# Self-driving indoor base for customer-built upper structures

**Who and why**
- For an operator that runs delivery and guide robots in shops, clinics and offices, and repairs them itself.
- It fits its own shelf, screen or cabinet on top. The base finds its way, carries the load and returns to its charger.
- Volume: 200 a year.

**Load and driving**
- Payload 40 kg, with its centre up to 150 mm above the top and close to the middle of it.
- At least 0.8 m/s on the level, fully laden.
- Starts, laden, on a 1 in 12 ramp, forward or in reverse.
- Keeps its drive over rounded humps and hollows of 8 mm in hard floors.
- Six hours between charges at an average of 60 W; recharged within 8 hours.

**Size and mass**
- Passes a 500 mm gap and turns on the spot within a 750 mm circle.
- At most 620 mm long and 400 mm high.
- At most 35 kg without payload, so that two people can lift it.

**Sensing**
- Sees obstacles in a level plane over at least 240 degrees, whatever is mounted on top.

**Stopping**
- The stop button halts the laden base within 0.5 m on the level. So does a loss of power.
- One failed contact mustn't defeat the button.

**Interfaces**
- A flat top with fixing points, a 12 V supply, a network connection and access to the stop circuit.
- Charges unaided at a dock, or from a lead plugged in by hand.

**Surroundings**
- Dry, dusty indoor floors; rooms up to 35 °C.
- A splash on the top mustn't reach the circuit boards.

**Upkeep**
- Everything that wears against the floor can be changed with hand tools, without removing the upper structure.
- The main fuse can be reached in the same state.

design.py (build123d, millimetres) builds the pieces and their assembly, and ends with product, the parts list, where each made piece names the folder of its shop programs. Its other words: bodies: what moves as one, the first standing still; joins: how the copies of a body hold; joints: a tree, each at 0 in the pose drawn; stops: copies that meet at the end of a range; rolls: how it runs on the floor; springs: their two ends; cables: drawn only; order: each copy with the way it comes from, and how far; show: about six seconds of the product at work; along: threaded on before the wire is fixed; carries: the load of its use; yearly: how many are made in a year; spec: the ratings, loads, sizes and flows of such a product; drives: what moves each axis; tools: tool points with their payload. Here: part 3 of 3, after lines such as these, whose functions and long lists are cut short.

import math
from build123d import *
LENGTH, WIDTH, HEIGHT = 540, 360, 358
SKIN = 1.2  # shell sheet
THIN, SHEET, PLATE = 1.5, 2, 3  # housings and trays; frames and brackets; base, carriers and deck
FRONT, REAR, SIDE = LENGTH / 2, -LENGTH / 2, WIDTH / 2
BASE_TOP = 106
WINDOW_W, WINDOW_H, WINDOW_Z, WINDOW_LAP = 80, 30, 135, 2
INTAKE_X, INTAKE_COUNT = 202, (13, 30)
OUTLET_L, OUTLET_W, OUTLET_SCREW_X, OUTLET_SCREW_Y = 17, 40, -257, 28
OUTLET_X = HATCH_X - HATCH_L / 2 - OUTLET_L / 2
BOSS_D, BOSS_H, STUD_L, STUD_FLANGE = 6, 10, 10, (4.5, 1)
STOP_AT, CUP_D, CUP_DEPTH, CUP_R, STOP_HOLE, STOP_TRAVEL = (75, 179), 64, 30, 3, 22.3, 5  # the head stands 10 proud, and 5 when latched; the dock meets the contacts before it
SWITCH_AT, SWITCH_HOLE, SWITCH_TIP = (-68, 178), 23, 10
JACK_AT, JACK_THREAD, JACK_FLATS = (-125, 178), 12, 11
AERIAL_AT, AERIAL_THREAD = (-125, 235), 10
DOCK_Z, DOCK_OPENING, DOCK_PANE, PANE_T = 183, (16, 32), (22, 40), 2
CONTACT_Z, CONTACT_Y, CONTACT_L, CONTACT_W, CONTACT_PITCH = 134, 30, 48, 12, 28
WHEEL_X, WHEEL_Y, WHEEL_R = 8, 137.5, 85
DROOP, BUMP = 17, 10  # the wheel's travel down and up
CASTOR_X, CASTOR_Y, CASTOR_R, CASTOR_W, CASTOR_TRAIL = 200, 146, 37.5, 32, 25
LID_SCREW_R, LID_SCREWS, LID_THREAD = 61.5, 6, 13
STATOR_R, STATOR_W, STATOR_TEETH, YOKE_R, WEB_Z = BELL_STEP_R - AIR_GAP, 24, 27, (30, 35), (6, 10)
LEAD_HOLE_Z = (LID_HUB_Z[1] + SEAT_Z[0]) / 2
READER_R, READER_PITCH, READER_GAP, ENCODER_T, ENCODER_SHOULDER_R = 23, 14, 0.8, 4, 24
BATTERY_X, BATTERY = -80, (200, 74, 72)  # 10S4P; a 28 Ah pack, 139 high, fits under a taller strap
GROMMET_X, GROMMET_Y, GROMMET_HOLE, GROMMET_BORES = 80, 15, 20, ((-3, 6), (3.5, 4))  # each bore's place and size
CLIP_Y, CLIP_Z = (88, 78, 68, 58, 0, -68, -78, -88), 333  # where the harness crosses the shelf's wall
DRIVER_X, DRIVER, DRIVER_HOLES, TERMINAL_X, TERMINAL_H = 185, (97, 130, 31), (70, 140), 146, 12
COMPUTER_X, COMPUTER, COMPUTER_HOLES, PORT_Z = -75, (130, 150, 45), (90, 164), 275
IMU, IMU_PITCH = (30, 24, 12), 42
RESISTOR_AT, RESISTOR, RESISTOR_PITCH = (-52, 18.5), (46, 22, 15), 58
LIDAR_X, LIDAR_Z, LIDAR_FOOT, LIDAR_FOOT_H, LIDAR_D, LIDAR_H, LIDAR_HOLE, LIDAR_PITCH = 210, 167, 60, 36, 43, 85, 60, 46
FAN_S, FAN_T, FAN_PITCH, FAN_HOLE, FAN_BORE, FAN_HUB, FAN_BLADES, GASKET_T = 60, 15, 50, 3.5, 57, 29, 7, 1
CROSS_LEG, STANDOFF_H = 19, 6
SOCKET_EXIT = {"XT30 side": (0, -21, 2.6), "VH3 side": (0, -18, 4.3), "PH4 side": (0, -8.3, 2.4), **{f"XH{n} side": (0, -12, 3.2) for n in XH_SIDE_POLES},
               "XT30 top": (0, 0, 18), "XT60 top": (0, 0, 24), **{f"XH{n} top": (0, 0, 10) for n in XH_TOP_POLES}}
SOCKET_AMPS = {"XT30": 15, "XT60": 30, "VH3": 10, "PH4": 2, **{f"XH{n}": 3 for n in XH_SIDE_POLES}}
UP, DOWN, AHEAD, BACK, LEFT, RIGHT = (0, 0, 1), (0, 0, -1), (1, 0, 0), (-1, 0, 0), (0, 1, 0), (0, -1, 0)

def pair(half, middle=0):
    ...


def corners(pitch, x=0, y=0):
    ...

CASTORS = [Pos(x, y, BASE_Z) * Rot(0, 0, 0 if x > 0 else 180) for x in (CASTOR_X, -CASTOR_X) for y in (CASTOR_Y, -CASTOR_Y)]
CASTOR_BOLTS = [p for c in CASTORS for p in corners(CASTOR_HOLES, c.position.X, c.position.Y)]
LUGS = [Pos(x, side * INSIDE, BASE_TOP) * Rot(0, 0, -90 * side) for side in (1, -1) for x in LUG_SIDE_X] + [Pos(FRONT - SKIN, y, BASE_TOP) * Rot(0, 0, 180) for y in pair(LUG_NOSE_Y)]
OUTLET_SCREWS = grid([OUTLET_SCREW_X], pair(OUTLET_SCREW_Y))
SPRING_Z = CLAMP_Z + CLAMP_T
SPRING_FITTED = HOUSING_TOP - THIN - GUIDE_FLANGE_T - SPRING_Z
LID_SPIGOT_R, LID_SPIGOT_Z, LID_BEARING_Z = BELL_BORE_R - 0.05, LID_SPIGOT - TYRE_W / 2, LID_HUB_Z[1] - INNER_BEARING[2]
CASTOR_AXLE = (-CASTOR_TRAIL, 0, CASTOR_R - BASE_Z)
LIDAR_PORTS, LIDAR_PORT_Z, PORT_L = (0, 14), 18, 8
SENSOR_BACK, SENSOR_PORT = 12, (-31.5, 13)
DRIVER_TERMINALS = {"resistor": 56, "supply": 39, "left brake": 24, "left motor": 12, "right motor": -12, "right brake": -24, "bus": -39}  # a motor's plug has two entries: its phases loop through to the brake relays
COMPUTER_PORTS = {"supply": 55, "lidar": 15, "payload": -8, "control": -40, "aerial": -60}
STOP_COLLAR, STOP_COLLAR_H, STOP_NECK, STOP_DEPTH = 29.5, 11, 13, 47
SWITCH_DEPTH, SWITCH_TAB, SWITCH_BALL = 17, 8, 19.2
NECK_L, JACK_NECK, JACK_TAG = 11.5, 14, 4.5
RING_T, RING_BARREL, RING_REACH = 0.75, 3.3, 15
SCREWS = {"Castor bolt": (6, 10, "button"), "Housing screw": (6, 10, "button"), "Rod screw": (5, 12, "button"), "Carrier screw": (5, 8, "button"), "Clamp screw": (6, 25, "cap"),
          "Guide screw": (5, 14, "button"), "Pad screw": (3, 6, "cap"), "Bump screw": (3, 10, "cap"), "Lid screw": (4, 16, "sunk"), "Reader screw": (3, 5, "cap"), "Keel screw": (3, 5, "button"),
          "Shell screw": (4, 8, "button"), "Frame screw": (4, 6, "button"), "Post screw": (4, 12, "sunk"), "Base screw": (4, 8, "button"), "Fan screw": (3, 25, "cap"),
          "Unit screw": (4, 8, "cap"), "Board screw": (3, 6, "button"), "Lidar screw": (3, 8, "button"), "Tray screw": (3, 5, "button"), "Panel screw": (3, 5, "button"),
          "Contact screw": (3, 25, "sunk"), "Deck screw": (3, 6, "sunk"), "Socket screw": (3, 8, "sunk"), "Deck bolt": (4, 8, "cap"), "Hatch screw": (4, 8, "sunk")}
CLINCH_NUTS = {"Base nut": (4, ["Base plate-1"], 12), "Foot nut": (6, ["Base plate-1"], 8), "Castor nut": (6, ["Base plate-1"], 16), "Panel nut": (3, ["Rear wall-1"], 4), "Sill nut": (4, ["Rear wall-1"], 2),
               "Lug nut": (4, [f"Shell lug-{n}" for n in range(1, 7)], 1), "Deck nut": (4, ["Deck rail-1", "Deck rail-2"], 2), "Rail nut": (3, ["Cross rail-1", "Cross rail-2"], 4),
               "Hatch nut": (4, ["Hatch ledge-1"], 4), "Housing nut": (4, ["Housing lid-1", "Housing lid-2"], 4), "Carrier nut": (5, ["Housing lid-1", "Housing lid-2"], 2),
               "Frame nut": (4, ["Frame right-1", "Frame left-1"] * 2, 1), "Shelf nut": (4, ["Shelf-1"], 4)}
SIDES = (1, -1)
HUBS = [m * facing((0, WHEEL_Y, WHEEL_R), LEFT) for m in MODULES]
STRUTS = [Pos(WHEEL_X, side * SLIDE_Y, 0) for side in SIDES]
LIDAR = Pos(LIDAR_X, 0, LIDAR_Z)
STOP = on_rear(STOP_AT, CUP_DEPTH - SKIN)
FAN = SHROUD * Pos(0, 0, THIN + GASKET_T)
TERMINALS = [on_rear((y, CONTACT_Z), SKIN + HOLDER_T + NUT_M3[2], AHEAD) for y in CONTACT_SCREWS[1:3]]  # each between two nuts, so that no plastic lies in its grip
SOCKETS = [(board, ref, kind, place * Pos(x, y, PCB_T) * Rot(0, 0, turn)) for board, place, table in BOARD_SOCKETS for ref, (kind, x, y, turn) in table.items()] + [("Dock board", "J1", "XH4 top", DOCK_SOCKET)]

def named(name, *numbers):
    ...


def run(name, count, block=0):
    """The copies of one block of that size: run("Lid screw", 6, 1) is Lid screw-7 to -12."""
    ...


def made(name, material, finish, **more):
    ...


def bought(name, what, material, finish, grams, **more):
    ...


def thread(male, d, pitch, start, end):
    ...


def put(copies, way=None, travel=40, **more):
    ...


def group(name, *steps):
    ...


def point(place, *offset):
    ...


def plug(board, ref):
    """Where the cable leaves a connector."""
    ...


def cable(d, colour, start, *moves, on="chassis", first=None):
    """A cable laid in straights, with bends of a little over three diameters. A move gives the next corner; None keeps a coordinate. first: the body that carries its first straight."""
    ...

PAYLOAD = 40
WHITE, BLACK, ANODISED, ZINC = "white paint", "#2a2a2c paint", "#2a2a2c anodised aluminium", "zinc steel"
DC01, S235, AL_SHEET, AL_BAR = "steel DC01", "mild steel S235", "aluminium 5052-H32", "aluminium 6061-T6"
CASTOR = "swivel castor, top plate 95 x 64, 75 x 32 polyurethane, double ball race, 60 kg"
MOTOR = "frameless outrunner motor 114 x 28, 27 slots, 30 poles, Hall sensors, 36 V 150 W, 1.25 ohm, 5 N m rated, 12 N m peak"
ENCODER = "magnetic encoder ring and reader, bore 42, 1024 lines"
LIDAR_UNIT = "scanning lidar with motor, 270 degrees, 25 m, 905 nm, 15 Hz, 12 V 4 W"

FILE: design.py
FAN_UNIT = "axial fan with brushless motor, 60 x 60 x 15, 12 V 1.6 W"
STOP_UNIT = "emergency stop button for a 22 mm hole, mushroom head 30, turn to release, 2 NC, 3 A"
SWITCH_UNIT = "round rocker switch, hole 23, on-off, 16 A"
JACK_UNIT, AERIAL_UNIT = "DC barrel socket 5.5 x 2.5, M12 with flats, 48 V 5 A", "flat puck aerial 2.4 and 5 GHz, M10 neck"
STANDARDS = {"cap": "ISO4762", "button": "ISO7380", "sunk": "ISO10642"}
SCREW_FINISH = {name: "blackened steel" for name in ("Castor bolt", "Housing screw", "Rod screw", "Carrier screw", "Lid screw", "Keel screw", "Shell screw", "Pad screw")}

PIECES = {
    **made("Base plate", S235, BLACK), **made("Side wall", DC01, WHITE), **made("Rear wall", DC01, WHITE), **made("Brow", DC01, WHITE), **made("Nose", DC01, WHITE),
    **made("Slot floor", DC01, WHITE), **made("Wedge", DC01, WHITE), **made("Shell lug", DC01, WHITE), **made("Deck rail", S235, WHITE), **made("Cross rail", DC01, WHITE),
    **made("Stop cup", DC01, WHITE), **made("Drip tray", DC01, WHITE), **made("Rear panel", DC01, WHITE), **made("Deck", AL_SHEET, WHITE), **made("Hatch", AL_SHEET, WHITE), **made("Hatch ledge", AL_SHEET, WHITE),
    **made("Window", "acrylic", "#242428 plastic"), **made("Dock pane", "acrylic", "#242428 plastic"), **made("Contact holder", "PA12", "black plastic"), **made("Charging contact", "copper", "nickel"),
    **made("Housing", DC01, BLACK), **made("Housing lid", DC01, BLACK), **made("Housing rib", DC01, BLACK), **made("Housing foot", DC01, BLACK), **made("Slide carrier", S235, BLACK), **made("Keel", AL_SHEET, BLACK),
    **made("Wheel slide", AL_BAR, ANODISED), **made("Axle clamp", AL_BAR, ANODISED), **made("Guide rod", "hardened shaft steel", "ground steel"),

    **made("Spring guide", "acetal (POM)", "black plastic"), **made("Spring", "spring steel", "blackened steel"),
    **made("Axle", "steel C45", "blackened steel"), **made("Motor bell", AL_BAR, ANODISED), **made("Motor lid", AL_BAR, ANODISED), **made("Tyre", "rubber NR", "black rubber"),
    **made("Frame left", AL_SHEET, "aluminium"), **made("Frame right", AL_SHEET, "aluminium"), **made("Payload post", AL_BAR, "aluminium"), **made("Shelf", AL_SHEET, "aluminium"),
    **made("Battery tray", AL_SHEET, "aluminium"), **made("Battery strap", AL_SHEET, "aluminium"), **made("Lidar bracket", AL_SHEET, "aluminium"), **made("Card tray", AL_SHEET, "#9aa0d8 anodised aluminium"),
    **made("Power board", "FR4", "#b03030 plastic"), **made("Control board", "FR4", "#b03030 plastic"), **made("Rear board", "FR4", "green plastic"), **made("Dock board", "FR4", "green plastic"),
    **made("Fan shroud", AL_SHEET, "aluminium"),
    **bought("Castor plate", CASTOR, "steel", BLACK, 170), **bought("Castor fork", CASTOR, "steel", BLACK, 190), **bought("Castor wheel", CASTOR, "polyurethane", "black rubber", 130),
    **bought("Stator", MOTOR, "electrical steel", "dark grey steel", 680, threads=[thread(False, 3, 0.5, (x, -READER_R, WEB_Z[1]), (x, -READER_R, WEB_Z[0])) for x in pair(READER_PITCH / 2)]),
    **bought("Winding", MOTOR, "copper", "copper", 330), **bought("Magnet ring", MOTOR, "steel with NdFeB magnets", "nickel", 350),
    **bought("Encoder ring", ENCODER, "bonded ferrite", "dark grey plastic", 11), **bought("Encoder reader", ENCODER, "FR4", "green plastic", 3),
    **{f"{seat} bearing {ring} ring": {"bought": f"BEARING {size}"} for seat, size in (("Lid", 6003), ("Bell", 6001)) for ring in ("inner", "outer")},
    **bought("Shaft seal", "rotary shaft seal 17 x 30 x 7, type A, nbr", "rubber", "black rubber", 7.4),
    **bought("Stator key", "parallel key DIN6885 A 6 x 6 x 14, steel C45", "steel C45", "bright steel", 3.6),
    **bought("Wave washer", "wave spring washer 12 x 17 x 0.2, for 12 mm shaft, 25 N", "spring steel", "blackened steel", 0.2, flexible=True),
    **bought("Ball bush", "linear ball bush 10 x 19 x 29, standard, sealed, 372 N", "bearing steel", "ground steel", 30),
    **bought("Circlip", "shaft circlip DIN 471 19 x 1.2, groove 18 x 1.3", "spring steel", "blackened steel", 1.2),
    **bought("Droop pad", "conical rubber buffer 15 x 8 with a moulded-in washer, for M3", "rubber", "black rubber", 1.5),
    **bought("Bump pad", "conical rubber buffer 15 x 10 with a moulded-in washer, for M3", "rubber", "black rubber", 1.9),
    **bought("Grommet", "slit push-in rubber grommet with a barbed lip, hole 20, panel 3, for cables of 6 and 4", "rubber", "black rubber", 3, flexible=True),
    **bought("Cable bush", "rubber cable bush with collar, hole 8, cable 6", "rubber", "black rubber", 0.4), **bought("Lead bush", "rubber cable bush with collar, hole 7, bore 5.8", "rubber", "black rubber", 0.2),
    **bought("Foam pad", "self-adhesive foam tape 40 x 6", "foam", "black foam", 4), **bought("Battery mat", "self-adhesive rubber tape 70 x 1", "rubber", "black rubber", 16),
    **bought("Cable clip", "push-on edge clip for sheet 2, with a loop for cables to 7", "pa6", "black plastic", 0.6), **bought("Ring terminal", "insulated ring lug for an M3 stud, crimped on two leads of 0.33 mm2", "copper, tinned", "tin", 0.5),
    **bought("Battery", "lithium-ion battery 37 V 14 Ah, 10S4P of 3.5 Ah cells, with protection board and thermistor, 20 A", "cells in a PVC sleeve", "#2f4f8f plastic", 2350),
    **bought("Servo driver", "two-channel servo driver 24 to 48 V, 2 x 15 A, CAN, with braking chopper and two enable inputs", "aluminium", "dark grey paint", 430),
    **bought("Braking resistor", "aluminium-clad resistor 15 ohm 50 W", "aluminium", "gold", 30), **bought("IMU", "inertial sensor module, 6 axes, 5 V 0.2 W", "aluminium", "black paint", 20),
    **bought("Computer", "navigation computer in a ribbed case, 12 V 18 W, two Ethernet ports, USB, Wi-Fi", "aluminium", "dark grey paint", 750),
    **bought("Lidar", LIDAR_UNIT, "aluminium and PC", "#0c0c0e plastic", 260, threads=[thread(False, 3, 0.5, (x, y, 0), (x, y, 8)) for x, y in corners((LIDAR_PITCH, LIDAR_PITCH))]),
    **bought("Lidar mirror", LIDAR_UNIT, "PC", "chrome", 25), **bought("Depth sensor", "infrared depth sensor module 5 V 1.5 W", "FR4 and PC", "dark grey plastic", 55),
    **bought("Fan gasket", "silicone gasket for a 60 mm fan, 1.2 thick", "silicone", "black rubber", 1.2),
    **bought("Fan frame", FAN_UNIT, "pbt, glass-filled", "black plastic", 24), **bought("Fan rotor", FAN_UNIT, "pbt, glass-filled", "dark grey plastic", 17),
    **bought("Payload socket", "panel socket, 14 poles, 3 A, keyed, with brass inserts and a shorting contact for the stop loop", "pa6", "black plastic", 14,
             threads=[thread(False, 3, 0.5, (x - OUTLET_X, y, -PLATE), (x - OUTLET_X, y, -PLATE - 5)) for x, y in OUTLET_SCREWS]),
    **bought("Stop button body", STOP_UNIT, "pa6", "yellow plastic", 14, threads=[thread(True, 22, 1.5, (0, 0, -STOP_NECK), (0, 0, -0.5))]), **bought("Stop button head", STOP_UNIT, "pa6", "red plastic", 14),
    **bought("Stop button nut", STOP_UNIT, "pa6", "grey plastic", 4, threads=[thread(False, 22, 1.5, (0, 0, 0), (0, 0, 6))]), **bought("Stop button contacts", STOP_UNIT, "pa6", "grey plastic", 28),
    **bought("Main switch body", SWITCH_UNIT, "pa6", "black plastic", 6), **bought("Main switch rocker", SWITCH_UNIT, "pc", "black plastic", 2.5),
    **bought("Charge socket", JACK_UNIT, "pa6, glass-filled", "black plastic", 2.4, threads=[thread(True, JACK_THREAD, 1, (0, 0, -JACK_NECK), (0, 0, 0))]),
    **bought("Charge socket nut", JACK_UNIT, "brass", "nickel", 2, threads=[thread(False, JACK_THREAD, 1, (0, 0, 0), (0, 0, 4.3))]),
    **bought("Aerial", AERIAL_UNIT, "ABS and brass", "black plastic", 15, threads=[thread(True, AERIAL_THREAD, 1, (0, 0, -NECK_L), (0, 0, 0))]),
    **bought("Aerial nut", AERIAL_UNIT, "brass", "nickel", 2, threads=[thread(False, AERIAL_THREAD, 1, (0, 0, 0), (0, 0, 3))]),
    **{f"{kind} connector": {"bought": f"{kind} entry board socket with its plug, keyed, {SOCKET_AMPS[kind.split()[0]]} A", "material": "pa6 with tinned brass contacts",
                             "finish": "yellow plastic" if "XT" in kind else "white plastic", "grams": 2} for kind in SOCKET_EXIT},
    **bought("Weld boss", "tapped weld stud M3 x 10, ISO 13918 IT", S235, WHITE, 1.8, threads=[thread(False, 3, 0.5, (0, 0, BOSS_H), (0, 0, 2))]),
    **bought("Holder stud", f"weld stud M3 x {STUD_L}, ISO 13918 PT, steel 4.8, copper plated", S235, "copper plated steel", 0.5, threads=[thread(True, 3, 0.5, (0, 0, 2), (0, 0, STUD_L))]),
    **bought("Holder washer", "large or penny washer ISO7093 M3, 9 x 0.8, zinc steel", "steel", ZINC, 0.35),
    **{name: {"bought": f"CLINCH M{d}", "finish": BLACK if hosts == ["Base plate-1"] else ZINC} for name, (d, hosts, _) in CLINCH_NUTS.items()},  # coated with the plate
    "Standoff": {"bought": f"STANDOFF M3x{STANDOFF_H}"}, "Keel stud": {"bought": "STUD M3x10", "finish": BLACK},
    "Post foot": {"bought": "FOOT 10x3"}, "Lock nut": {"bought": "ISO10511 M3"}, "Keel nut": {"bought": "ISO10511 M3"}, "Terminal nut": {"bought": "ISO4032 M3"},
    **{name: {"bought": f"{STANDARDS[head]} M{d}x{length}", "finish": SCREW_FINISH.get(name, ZINC)} for name, (d, length, head) in SCREWS.items()},
}

HANDS = (("left", 1, 1), ("right", 2, -1))  # name, copy number, side
CORNERS = ("front left", "front right", "rear left", "rear right")
BODIES = {"chassis": ["Base plate-1"], "lidar mirror": ["Lidar mirror-1"], "fan rotor": ["Fan rotor-1"], "stop head": ["Stop button head-1"], "rocker": ["Main switch rocker-1"]}
JOINTS, JOINS, ORDER = [], [], []

for (hand, n, side), strut, hub in zip(HANDS, STRUTS, HUBS):
    def own(*names):
        return [f"{name}-{n}" for name in names]

    out, inward, k = (0, side, 0), (0, -side, 0), n - 1
    bushes, clips = run("Ball bush", 4, k), run("Circlip", 8, k)  # rod by rod, from below
    BODIES[f"{hand} slide"] = (own("Wheel slide", "Axle clamp", "Axle", "Cable bush", "Lead bush", "Stator key", "Stator", "Winding", "Encoder reader", "Lid bearing inner ring", "Bell bearing inner ring", "Wave washer")
                               + bushes + clips + run("Clamp screw", 4, k) + run("Reader screw", 2, k))
    BODIES[f"{hand} wheel"] = own("Motor bell", "Motor lid", "Tyre", "Magnet ring", "Encoder ring", "Lid bearing outer ring", "Bell bearing outer ring", "Shaft seal") + run("Lid screw", LID_SCREWS, k)
    JOINTS += [{"name": f"{hand} suspension", "type": "slide", "on": "chassis", "moves": f"{hand} slide", "at": point(strut, 0, 0, WHEEL_R), "axis": UP, "range": [-DROOP, BUMP]},
               {"name": f"{hand} drive", "type": "hinge", "on": f"{hand} slide", "moves": f"{hand} wheel", "at": point(hub), "axis": LEFT}]
    JOINS += [[*own(a, b), how] for a, b, how in (
        ("Housing lid", "Housing", "weld"), ("Housing rib", "Housing lid", "weld"), ("Stator", "Axle", "press"), ("Stator key", "Axle", "press"), ("Lid bearing inner ring", "Axle", "press"),
        ("Lid bearing outer ring", "Motor lid", "press"), ("Bell bearing outer ring", "Motor bell", "press"),
        ("Shaft seal", "Motor lid", "press"), ("Cable bush", "Axle", "press"), ("Lead bush", "Axle", "press"), ("Magnet ring", "Motor bell", "glue"), ("Encoder ring", "Motor bell", "glue"), ("Tyre", "Motor bell", "glue"))]
    JOINS += [[foot, f"Housing-{n}", "weld"] for foot in run("Housing foot", 2, k)]
    JOINS += [[clip, bush, "snap"] for block, bush in enumerate(bushes, 4 * k) for clip in run("Circlip", 2, block)]
    droop_pad, bump_pad = own("Droop pad", "Bump pad")
    feet = run("Housing foot", 2, k)[::side]
    ORDER += [
        group(f"{hand} bell", put(own("Motor bell")), put(own("Bell bearing inner ring", "Bell bearing outer ring"), inward), put(own("Encoder ring"), inward), put(own("Magnet ring"), inward), put(own("Tyre"), inward, 60)),
        group(f"{hand} lid", put(own("Motor lid")), put(own("Shaft seal"), out)),
        # The 6003 is pressed onto the axle by its inner ring, and the lid, warmed to 80 C, is pushed over it while a sleeve backs its outer ring. The axle then stands on its end for the stator.
        # The bell, with its 6001 in it, slips on cold and comes off again for a new tyre.
        group(f"{hand} motor", put(own("Axle")), put(own("Stator key", "Lead bush"), UP), put(own("Lid bearing inner ring", "Lid bearing outer ring"), inward, 90), put(f"@{hand} lid", inward, 90),
              put(own("Stator", "Winding"), out, 60), put(own("Encoder reader"), out), put(run("Reader screw", 2, k), out), put(own("Wave washer"), out),
              put(f"@{hand} bell", out, 70), put(run("Lid screw", LID_SCREWS, k), inward), put(own("Cable bush"), inward)),
        # The inner circlips go in from the slide's ends, between the two bushes.
        group(f"{hand} wheel unit", put(own("Wheel slide")), put(bushes[::2], DOWN), put(bushes[1::2], UP), put(clips[::4], DOWN), put(clips[3::4], UP),
              *[put(clip, path=[(0, 0, lift), (side * way, 0, 0)]) for inner, way in zip((clips[1:3], clips[5:7]), pair(30)) for clip, lift in zip(inner, (9, -9))],
              put(f"@{hand} motor", UP, 100), put(own("Axle clamp"), UP), put(run("Clamp screw", 4, k), UP), put(own("Spring"), UP)),
        group(f"{hand} housing lid", put(own("Housing lid")), put(run("Housing nut", 4, k), DOWN), put(run("Carrier nut", 2, k), UP)),
        group(f"{hand} carrier", put(own("Slide carrier")), put(droop_pad, UP), put(own("Pad screw"), UP)),
        # The carrier lifts the wheel unit the last 28.5 against its spring, with 45 N. Its four screw heads stand 3 below it
        group(f"{hand} drive", put(own("Housing")), put(f"@{hand} housing lid", inward, 140), put(own("Housing rib"), UP), put(feet[0], AHEAD), put(feet[1], BACK), put(own("Spring guide"), DOWN, 150),
              put(own("Guide screw"), UP), put(bump_pad, DOWN, 100), put(own("Bump screw"), DOWN, 100), put(run("Guide rod", 2, k), DOWN, 150), put(run("Rod screw", 2, 2 * k), UP),
              put(f"@{hand} wheel unit", DOWN, 160), put(f"@{hand} carrier", DOWN), put(run("Rod screw", 2, 2 * k + 1) + run("Carrier screw", 2, k), DOWN))]

for n, (corner, place) in enumerate(zip(CORNERS, CASTORS), 1):
    BODIES[f"{corner} fork"], BODIES[f"{corner} castor wheel"] = [f"Castor fork-{n}"], [f"Castor wheel-{n}"]
    JOINTS += [{"name": f"{corner} swivel", "type": "hinge", "on": "chassis", "moves": f"{corner} fork", "at": point(place), "axis": UP},
               {"name": f"{corner} castor", "type": "hinge", "on": f"{corner} fork", "moves": f"{corner} castor wheel", "at": point(place, *CASTOR_AXLE), "axis": LEFT}]

JOINTS += [{"name": "lidar scan", "type": "hinge", "on": "chassis", "moves": "lidar mirror", "at": point(LIDAR), "axis": UP},
           {"name": "fan", "type": "hinge", "on": "chassis", "moves": "fan rotor", "at": point(FAN), "axis": UP},
           {"name": "stop button", "type": "slide", "on": "chassis", "moves": "stop head", "at": point(STOP), "axis": AHEAD, "range": [0, STOP_TRAVEL]},
           {"name": "main switch", "type": "hinge", "on": "chassis", "moves": "rocker", "at": (REAR, *SWITCH_AT), "axis": LEFT, "range": [0, 2 * SWITCH_TIP]}]

# The shell's seams are TIG welded and ground flush; lugs, rails and the hatch ledge are stitch welded, and the ledge's lap is then sealed all round; bosses and studs are stud welded.
# All cut edges are broken before coating. A weldment is coated before any bought unit goes in.
WALLS = run("Side wall", 2)
JOINS += [[piece, wall, "weld"] for piece in ("Rear wall-1", "Brow-1", "Nose-1", "Slot floor-1", *run("Cross rail", 2)) for wall in WALLS]
JOINS += [[a, b, "weld"] for a, b in (("Slot floor-1", "Nose-1"), ("Wedge-1", "Slot floor-1"), ("Wedge-1", "Brow-1"), ("Stop cup-1", "Rear wall-1"), ("Drip tray-1", "Rear wall-1"), ("Hatch ledge-1", "Deck-1"), *zip(run("Deck rail", 2), WALLS))]
for name, count, hosts, how in (("Shell lug", 2, (*WALLS, "Nose-1"), "weld"), ("Weld boss", 4, ("Slot floor-1", "Nose-1", "Rear wall-1", "Rear wall-1", "Brow-1"), "weld"), ("Post foot", 1, run("Payload post", 4), "glue"),
                                ("Holder stud", 2, ["Rear wall-1"], "weld"), ("Standoff", 4, run("Card tray", 2), "press"), ("Keel stud", 4, ["Keel-1"], "press"), ("Cable clip", len(CLIP_Y), ["Shelf-1"], "clamp"),
                                *[(name, count, hosts, "press") for name, (_, hosts, count) in CLINCH_NUTS.items()]):
    JOINS += [[copy, host, how] for block, host in enumerate(hosts) for copy in run(name, count, block)]
CONNECTORS = {}
for k, (board, _, kind, _) in enumerate(SOCKETS):
    CONNECTORS.setdefault(board, []).append(f"{kind} connector-{sum(s[2] == kind for s in SOCKETS[:k + 1])}")
JOINS += [[copy, f"{board}-1", "solder"] for board, copies in CONNECTORS.items() for copy in copies]
JOINS += [["Window-1", "Nose-1", "glue"], ["Dock pane-1", "Rear wall-1", "glue"], ["Foam pad-1", "Battery strap-1", "glue"], ["Battery mat-1", "Battery tray-1", "glue"], ["Main switch body-1", "Rear wall-1", "snap"]]
JOINS += [[grommet, "Base plate-1", "snap"] for grommet in run("Grommet", 2)]

ORDER += [
    *[group(board.lower(), put(f"{board}-1"), put(copies, UP if board in ("Power board", "Control board") else AHEAD)) for board, copies in CONNECTORS.items()],
    group("rear wall", put("Rear wall-1"), put(run("Panel nut", 4), AHEAD), put(run("Sill nut", 2), UP), put(run("Weld boss", 4, 2) + run("Weld boss", 4, 3) + run("Holder stud", 2), AHEAD), put("Stop cup-1", AHEAD), put("Drip tray-1", AHEAD)),
    *[group(f"lug {n}", put(f"Shell lug-{n}"), put(f"Lug nut-{n}", UP)) for n in range(1, len(LUGS) + 1)],
    *[group(f"{rail.lower()} {n}", put(f"{rail}-{n}"), put(run(nut, count, n - 1), DOWN)) for rail, nut, count in (("Deck rail", "Deck nut", 2), ("Cross rail", "Rail nut", 4)) for n in (1, 2)],
    group("brow", put("Brow-1"), put(run("Weld boss", 4, 4), UP)),
    group("nose", put("Nose-1"), put(run("Weld boss", 4, 1), BACK), put("@lug 5", BACK), put("@lug 6", BACK)),
    group("slot floor", put("Slot floor-1"), put(run("Weld boss", 4), DOWN), put("Wedge-1", UP)),
    *[group(f"{hand} wall", put(f"Side wall-{n}"), *[put(name, (0, -side, 0)) for name in (f"@lug {2 * n - 1}", f"@lug {2 * n}", f"@deck rail {n}")]) for hand, n, side in HANDS],
    group("lidar", put("Lidar bracket-1"), put(["Lidar-1", "Lidar mirror-1"], UP), put(run("Lidar screw", 4), DOWN)),
    group("contacts", put("Contact holder-1"), put(run("Charging contact", 2), BACK), put(run("Contact screw", 4), BACK), put(run("Holder washer", 2, 1), AHEAD), put(run("Lock nut", 2, 1) + run("Terminal nut", 2), AHEAD),
          put(run("Ring terminal", 2), AHEAD), put(run("Terminal nut", 2, 1), AHEAD)),
    group("shell", put("@slot floor"), put("@nose", AHEAD), put("@brow", UP), put("@left wall", LEFT), put("@rear wall", RIGHT, 380), put("@cross rail 1", RIGHT, 380), put("@cross rail 2", RIGHT, 380), put("@right wall", RIGHT),
          put("Window-1", BACK), put("Dock pane-1", AHEAD), put("@lidar", DOWN, 160), put(run("Lidar screw", 4, 1), DOWN, 110), put("Depth sensor-1", path=[(-12, 0, 0), (0, 0, -70)]), put(run("Board screw", 4), BACK),
          put("@contacts", AHEAD, 50), put(run("Holder washer", 2), AHEAD), put(run("Lock nut", 2), AHEAD), put("@rear board", AHEAD), put("@dock board", AHEAD), put(run("Board screw", 4, 1) + run("Board screw", 4, 2), AHEAD),
          put(["Stop button body-1", "Stop button head-1"], BACK, 60), put("Stop button nut-1", AHEAD), put("Stop button contacts-1", AHEAD), put(["Main switch body-1", "Main switch rocker-1"], BACK),
          put(["Charge socket-1", "Aerial-1"], BACK), put(["Charge socket nut-1", "Aerial nut-1"], AHEAD),
          *[put(copies, path=[(0, 0, 24), (-20, 0, 0), (0, 0, 90)]) for copies in ("Fan shroud-1", "Fan gasket-1", ["Fan frame-1", "Fan rotor-1"])], put(run("Fan screw", 4), UP, 70)),
    group("keel", put("Keel-1"), put(run("Keel stud", 4), DOWN), put(["IMU-1", "Braking resistor-1"], UP, 70), put(run("Keel nut", 4), UP, 70)),
    group("strap", put("Battery strap-1"), put("Foam pad-1", DOWN, 80)),
    *[group(f"{hand} frame", put(f"Frame {hand}-1"), put(named("Frame nut", 3 - n, 5 - n), DOWN)) for hand, n, _ in HANDS],
    group("shelf", put("Shelf-1"), put(run("Shelf nut", 4), DOWN), put(run("Cable clip", len(CLIP_Y)), UP)),
    *[group(f"{hand} tray", put(f"Card tray-{n}"), put(run("Standoff", 4, n - 1), DOWN)) for hand, n, _ in HANDS],
    group("ledge", put("Hatch ledge-1"), put(run("Hatch nut", 4), DOWN)),
    group("deck", put("Deck-1"), put("@ledge", DOWN), put("Payload socket-1", DOWN), put(run("Socket screw", 2), UP)),
    group("hatch", put("Hatch-1"), put(run("Payload post", 4), DOWN), put(run("Post screw", 4), UP), put(run("Post foot", 4), DOWN)),

    # The grommets are slit, and go in round the cables once the drives and the keel are on
    put("Base plate-1"), put(run("Base nut", 12) + run("Foot nut", 8), DOWN), put(run("Castor nut", 16), UP), put(run("Grommet", 2), UP),
    # A castor is bolted on, and changed, from below; with its fork swung crosswise a straight key reaches all four bolts.
    *[put(named("Castor plate", n) + named("Castor fork", n) + named("Castor wheel", n), DOWN) for n in range(1, 5)],
    *[put([f"Castor bolt-{n}" for n, (x, y) in enumerate(CASTOR_BOLTS, 1) if (abs(y) > CASTOR_Y) == (y * side > 0)], path=[(0, 0, -10.1), (0, 25 * side, 0)]) for side in SIDES],
    put("@left drive", LEFT, 150), put("@right drive", RIGHT, 150), put(run("Housing screw", 8), UP), put("@keel", DOWN, 80), put(run("Keel screw", 4), DOWN),
    put("Servo driver-1", UP), put(run("Unit screw", 4), UP), put("Battery tray-1", UP, 90), put("Battery mat-1", UP, 90), put("Battery-1", UP, 90), put("@strap", UP, 90), put(run("Base screw", 4), UP, 90),
    put("@left frame", UP), put("@right frame", UP), put(run("Base screw", 4, 1) + run("Frame screw", 4), UP, 160), put("@shelf", UP, 110), put(run("Frame screw", 4, 1), UP),
    put("Computer-1", UP, 110), put(run("Unit screw", 4, 1), UP, 60),
    put("@shell", UP, 260), put(run("Shell screw", 8), DOWN), put("@left tray", UP), put("@right tray", UP), put(run("Tray screw", 8), UP),
    put("@power board", UP), put("@control board", UP), put(run("Board screw", 4, 3) + run("Board screw", 4, 4), UP),
    put("@deck", UP), put(run("Deck screw", 6) + run("Deck bolt", 4), UP), put("@hatch", UP, 110), put(run("Hatch screw", 4), UP), put("Rear panel-1", BACK), put(run("Panel screw", 4), BACK)]

# Rails
#   Battery 37 V (30 to 42), 20 A -> rear board J1 -> 15 A fuse -> main switch (J2) -> J3 -> power board J1.
#   Charging 42 V 4 A: the dock contacts (J4) and the charge socket (J5) feed the battery through two 10 A diodes in series and a 5 A fuse.
#   In J4 and J5 two contacts share each pole, and the middle one stays empty.
#   Drive rail 37 V, 14 A at most: relays K1 and K2 in series on the power board -> J2 -> servo driver. K1 closes first and charges the driver's capacitors through 100 ohms and a resettable fuse;
#   the controller closes K2 once the rail has risen, or opens K1 again after a second.
#   12 V 2 A: converter U1 -> computer (J4), 1.5 A.   12 V 2 A: converter U2 -> lidar (J5), 0.4 A; fan (J6), 0.15 A; payload and coils (J8), 1.15 A, fused.   5 V 2 A: converter U3 -> control board (J7 to its J1), 0.6 A.
# Stop
#   12 V -> the payload socket's loop (J8) -> the stop button (J3), whose two contacts each feed one channel: K1, K3 and the driver's first enable input; K2, K4 and its second. The controller reads both.
#   A stop takes the enables away at once; 5 ms later K1 and K2 open without load, and K3 and K4 short the phases of both motors (J9, J10), as they do whenever the base has no power.
#   Laden, it then stops from 0.98 m/s in 0.3 m on the level. Shorted windings brake but don't lock: laden on 5 degrees it creeps down at 0.17 m/s, so it is parked on the level.
# Signals
#   Each hub motor (4.5 A rated, 11 A peak), its Hall sensors and its encoder: a channel of the servo driver, by one cable through the hollow axle. The driver brakes into the resistor and holds the wheels.
#   Control board: J1 relays, drive rail and battery voltage; J2 CAN and enables to the servo driver; J3 USB to the computer; J4 IMU; J5 depth sensor; J6 dock receivers;
#   J7 the voltage on the dock contacts and on the charge socket (rear board J6), either of which bars driving. Computer: Ethernet to the lidar and to the payload socket, Wi-Fi aerial.
PORT_X, PLUG_Z, LIDAR_PORT = COMPUTER_X - COMPUTER[0] / 2 - PORT_L, BASE_TOP + DRIVER[2] + TERMINAL_H, (LIDAR_X - LIDAR_FOOT / 2 - PORT_L, LIDAR_Z + LIDAR_PORT_Z)
STOP_BACK, OUTLET_Z, SWITCH_BACK = REAR + CUP_DEPTH - SKIN + STOP_DEPTH, HEIGHT - 15, REAR + SWITCH_DEPTH + SWITCH_TAB
_ = None  # in a move: this coordinate stays


def into(ref, pin=0):
    """The last two moves of a cable that runs level into a socket of the rear board."""
    x, y, z = plug("Rear", ref)
    return (_, y + pin, z), (x, _, _)


def clipped(start, clip, turns):
    """The first two moves of a cable that slants across from a board to its clip on the shelf."""
    return start, (turns[0], _, _), (turns[1], CLIP_Y[clip], _)


# A cable is drawn as one round, whatever cores it has, and a plug as part of its socket
CABLES = [
    cable(6, "red", (BATTERY_X - BATTERY[0] / 2, 30, 160), (-200, _, _), *into("J1")),
    cable(6, "red", (SWITCH_BACK, *SWITCH_AT), (-221, _, _), (_, _, 226), (-213, 0, 226), *into("J2")),
    cable(6, "red", *clipped(plug("Power", "J1"), 3, (42, 26)), (-215, _, _), *into("J3")),
    *[cable(2.2, colour, point(ring, 0, -RING_REACH, RING_BARREL / 2), (_, _, 111), (-238, _, _), (_, _, CONTACT_Z), (_, 26 + 2 * pin, 160), (_, _, 205), *into("J4", pin))
      for colour, ring, pin in zip(("red", "black"), TERMINALS, pair(1.25))],
    cable(4, "black", (REAR + JACK_NECK + JACK_TAG, *JACK_AT), (-231, _, _), (_, _, 213), (_, 20, _), *into("J5")),
    cable(6, "red", plug("Power", "J2"), (_, 26, _), (_, _, 290), (TERMINAL_X, DRIVER_TERMINALS["supply"], 215), (_, _, PLUG_Z)),
    cable(5, "orange", plug("Power", "J9"), (_, DRIVER_TERMINALS["left brake"], _), (_, _, PLUG_Z)),
    cable(5, "orange", plug("Power", "J10"), (_, DRIVER_TERMINALS["right brake"], _), (TERMINAL_X, _, 280), (_, _, PLUG_Z)),
    cable(4, "yellow", *clipped(plug("Power", "J3"), 1, (48, 31)), (-174.5, _, _), (_, STOP_AT[0], 290), (_, _, STOP_AT[1]), (STOP_BACK, _, _)),
    cable(4, "black", *clipped(plug("Power", "J4"), 2, (49, 27)), (-168, _, _), (_, COMPUTER_PORTS["supply"], PORT_Z), (PORT_X, _, _)),
    cable(4, "black", plug("Power", "J5"), (_, LIDAR_PORTS[1], _), (_, _, LIDAR_PORT[1]), (LIDAR_PORT[0], _, _)),
    cable(2.4, "black", plug("Power", "J6"), (_, 42, _), (INTAKE_X, _, FAN.position.Z + FAN_T - 3), (_, FAN_S / 2, _)),
    cable(5, "grey", plug("Power", "J7"), plug("Control", "J1")),
    cable(5, "black", *clipped(plug("Power", "J8"), 0, (45.5, 26.5)), (0, _, _), (-50, _, OUTLET_Z), (-190, _, _), (_, 8, _), (OUTLET_X + OUTLET_L / 2, _, _)),
    cable(4, "grey", plug("Control", "J2"), (_, DRIVER_TERMINALS["bus"], _), (_, _, PLUG_Z)),
    cable(4, "grey", *clipped(plug("Control", "J3"), 5, (48, 30)), (-168, _, _), (_, COMPUTER_PORTS["control"], PORT_Z), (PORT_X, _, _)),
    cable(4, "grey", plug("Control", "J4"), (_, -GROMMET_Y - 3.5, _), (_, _, 52), (52, -4, _), (WHEEL_X + IMU[0] / 2, -8, _)),
    cable(4, "grey", plug("Control", "J5"), (_, SENSOR_PORT[0], _), (_, _, 200), (158, _, _), (_, _, WINDOW_Z + SENSOR_PORT[1]), (FRONT - SKIN - BOSS_H - SENSOR_BACK, _, _)),
    cable(4, "grey", *clipped(plug("Control", "J6"), 6, (48, 26)), (-204, _, _), (_, -20, 300), (_, 0, 260), (_, _, DOCK_Z), plug("Dock", "J1")),
    cable(4, "grey", *clipped(plug("Control", "J7"), 7, (48, 26)), (-230, _, _), (_, plug("Rear", "J6")[1], _), *into("J6")),
    cable(5, "blue", (LIDAR_PORT[0], LIDAR_PORTS[0], LIDAR_PORT[1]), (130, _, _), (_, _, CLIP_Z), (-170, _, _), (_, COMPUTER_PORTS["lidar"], PORT_Z), (PORT_X, _, _)),
    cable(5, "blue", (PORT_X, COMPUTER_PORTS["payload"], PORT_Z), (-190, _, _), (_, _, OUTLET_Z), (OUTLET_X + OUTLET_L / 2, _, _)),
    cable(2, "black", (REAR + NECK_L, *AERIAL_AT), (-240, _, _), (_, _, PORT_Z), (_, COMPUTER_PORTS["aerial"], _), (PORT_X, _, _)),
    cable(4, "white", (WHEEL_X + RESISTOR_AT[0] + RESISTOR[0] / 2, RESISTOR_AT[1] + 7, 53), (40, _, _), (GROMMET_X, GROMMET_Y + 3.5, _), (_, _, 170), (TERMINAL_X, DRIVER_TERMINALS["resistor"], _), (_, _, PLUG_Z))]
for (hand, n, side), hub in zip(HANDS, HUBS):
    y = DRIVER_TERMINALS[f"{hand} motor"]
    CABLES += [cable(6, "black", point(hub, 0, 0, LID_BEARING_Z), (_, y, _), (GROMMET_X, _, 66), (_, _, 176), (TERMINAL_X, _, _), (_, _, PLUG_Z), first=f"{hand} slide")]
    phases = [[(x, 0, LID_BEARING_Z), (x, 0, LEAD_HOLE_Z - 1), (x, 17, LEAD_HOLE_Z - 1), (3 * x, 26, -STATOR_W / 2 - 1.2), (3 * x, YOKE_R[1] - 2, -STATOR_W / 2 - 1.2)] for x in (-1.7, 0, 1.7)]
    sensors = [(0, -1.8, LID_BEARING_Z), (0, -1.8, LEAD_HOLE_Z + 1), (0, READER_R, LEAD_HOLE_Z + 1), (0, READER_R, 15), (-READER_R, 12, 15), (-READER_R, -12, 15), (-12, -READER_R, 16), (-3.5, -READER_R, 16)]
    CABLES += [cable(1.6, colour, *[point(hub, *p) for p in lead], on=f"{hand} slide") for colour, lead in zip(("yellow", "green", "blue", "grey"), phases + [sensors])]


def beat(clock, seconds, roll, swivels=None, lift=0):
    moves = {"roll": roll, "lidar scan": 720 * clock, "fan": 1080 * clock, "left suspension": lift, "right suspension": lift}
    return {"move": {**moves, **{f"{corner} swivel": angle for corner, angle in zip(CORNERS, swivels or ())}}, "seconds": seconds}


SHOW = [beat(1, 1, 150, (0, 0, 180, -180)), beat(1.8, 0.8, 400), beat(2.2, 0.4, 500, lift=BUMP), beat(3, 0.8, 700), beat(4, 1, 580, (180, -180, 0, 0)), beat(4.4, 0.4, 500, lift=BUMP), beat(4.8, 0.4, 400), beat(6, 1.2, 0)]

product = {
    "name": "Robot chassis",
    "yearly": 200,
    "pieces": PIECES,
    "bodies": BODIES,
    "joins": JOINS,
    "joints": JOINTS,
    "stops": [{"joint": f"{hand} suspension", "at": at, "between": [f"{piece}-{n}", f"{pad}-{n}"]} for hand, n, _ in HANDS for at, piece, pad in zip((-DROOP, BUMP), ("Wheel slide", "Axle clamp"), ("Droop pad", "Bump pad"))],
    "springs": [{"copy": f"Spring-{n}", "from": [f"{hand} slide", point(s, 0, 0, SPRING_Z)], "to": ["chassis", point(s, 0, 0, SPRING_Z + SPRING_FITTED)]} for (hand, n, _), s in zip(HANDS, STRUTS)],
    # Fully laden, 0.5 m/s2 up a slope of 5 degrees asks 4.6 N m of each wheel: 54 N on 106 N, a friction of 0.51, forward or back. 660 degrees a second is 0.98 m/s.
    "drives": [{"joint": f"{hand} drive", "by": [f"Stator-{n}", f"Magnet ring-{n}"], "rated": 5, "peak": 12, "speed": 660, "brake": False} for hand, n, _ in HANDS]
              + [{"joint": "lidar scan", "by": ["Lidar-1", "Lidar mirror-1"], "rated": 0.005, "peak": 0.015, "speed": 5400},
                 {"joint": "fan", "by": ["Fan frame-1", "Fan rotor-1"], "rated": 0.002, "peak": 0.004, "speed": 24000}],
    # The payload lies on deck and hatch, and is screwed to the side rails in place of the four deck bolts: M4 on 418 x 338, either side of the drive axle.
    # With its centre over the axle and 150 above the deck, the base stands at 13 degrees across and 18 along.
    "tools": [{"on": "Hatch-1", "at": [WHEEL_X, 0, HEIGHT], "payload_kg": PAYLOAD}],
    "rolls": {"along": AHEAD, "wheels": [[f"{hand} drive", f"Tyre-{n}"] for hand, n, _ in HANDS] + [[f"{corner} castor", f"Castor wheel-{n}"] for n, corner in enumerate(CORNERS, 1)]},
    "carries": [{"on": ["Hatch-1"], "newtons": 10 * PAYLOAD}],
    "cables": CABLES,
    "order": ORDER,
    "show": SHOW,
    "spec": {"size": [None, WIDTH, HEIGHT + 4], "grams": 26000, "volts": 37, "watts": 60, "run_hours": 6,
             "loads": [{"joint": f"{hand} drive", "newton_metres": 12} for hand, _, _ in HANDS]},
}
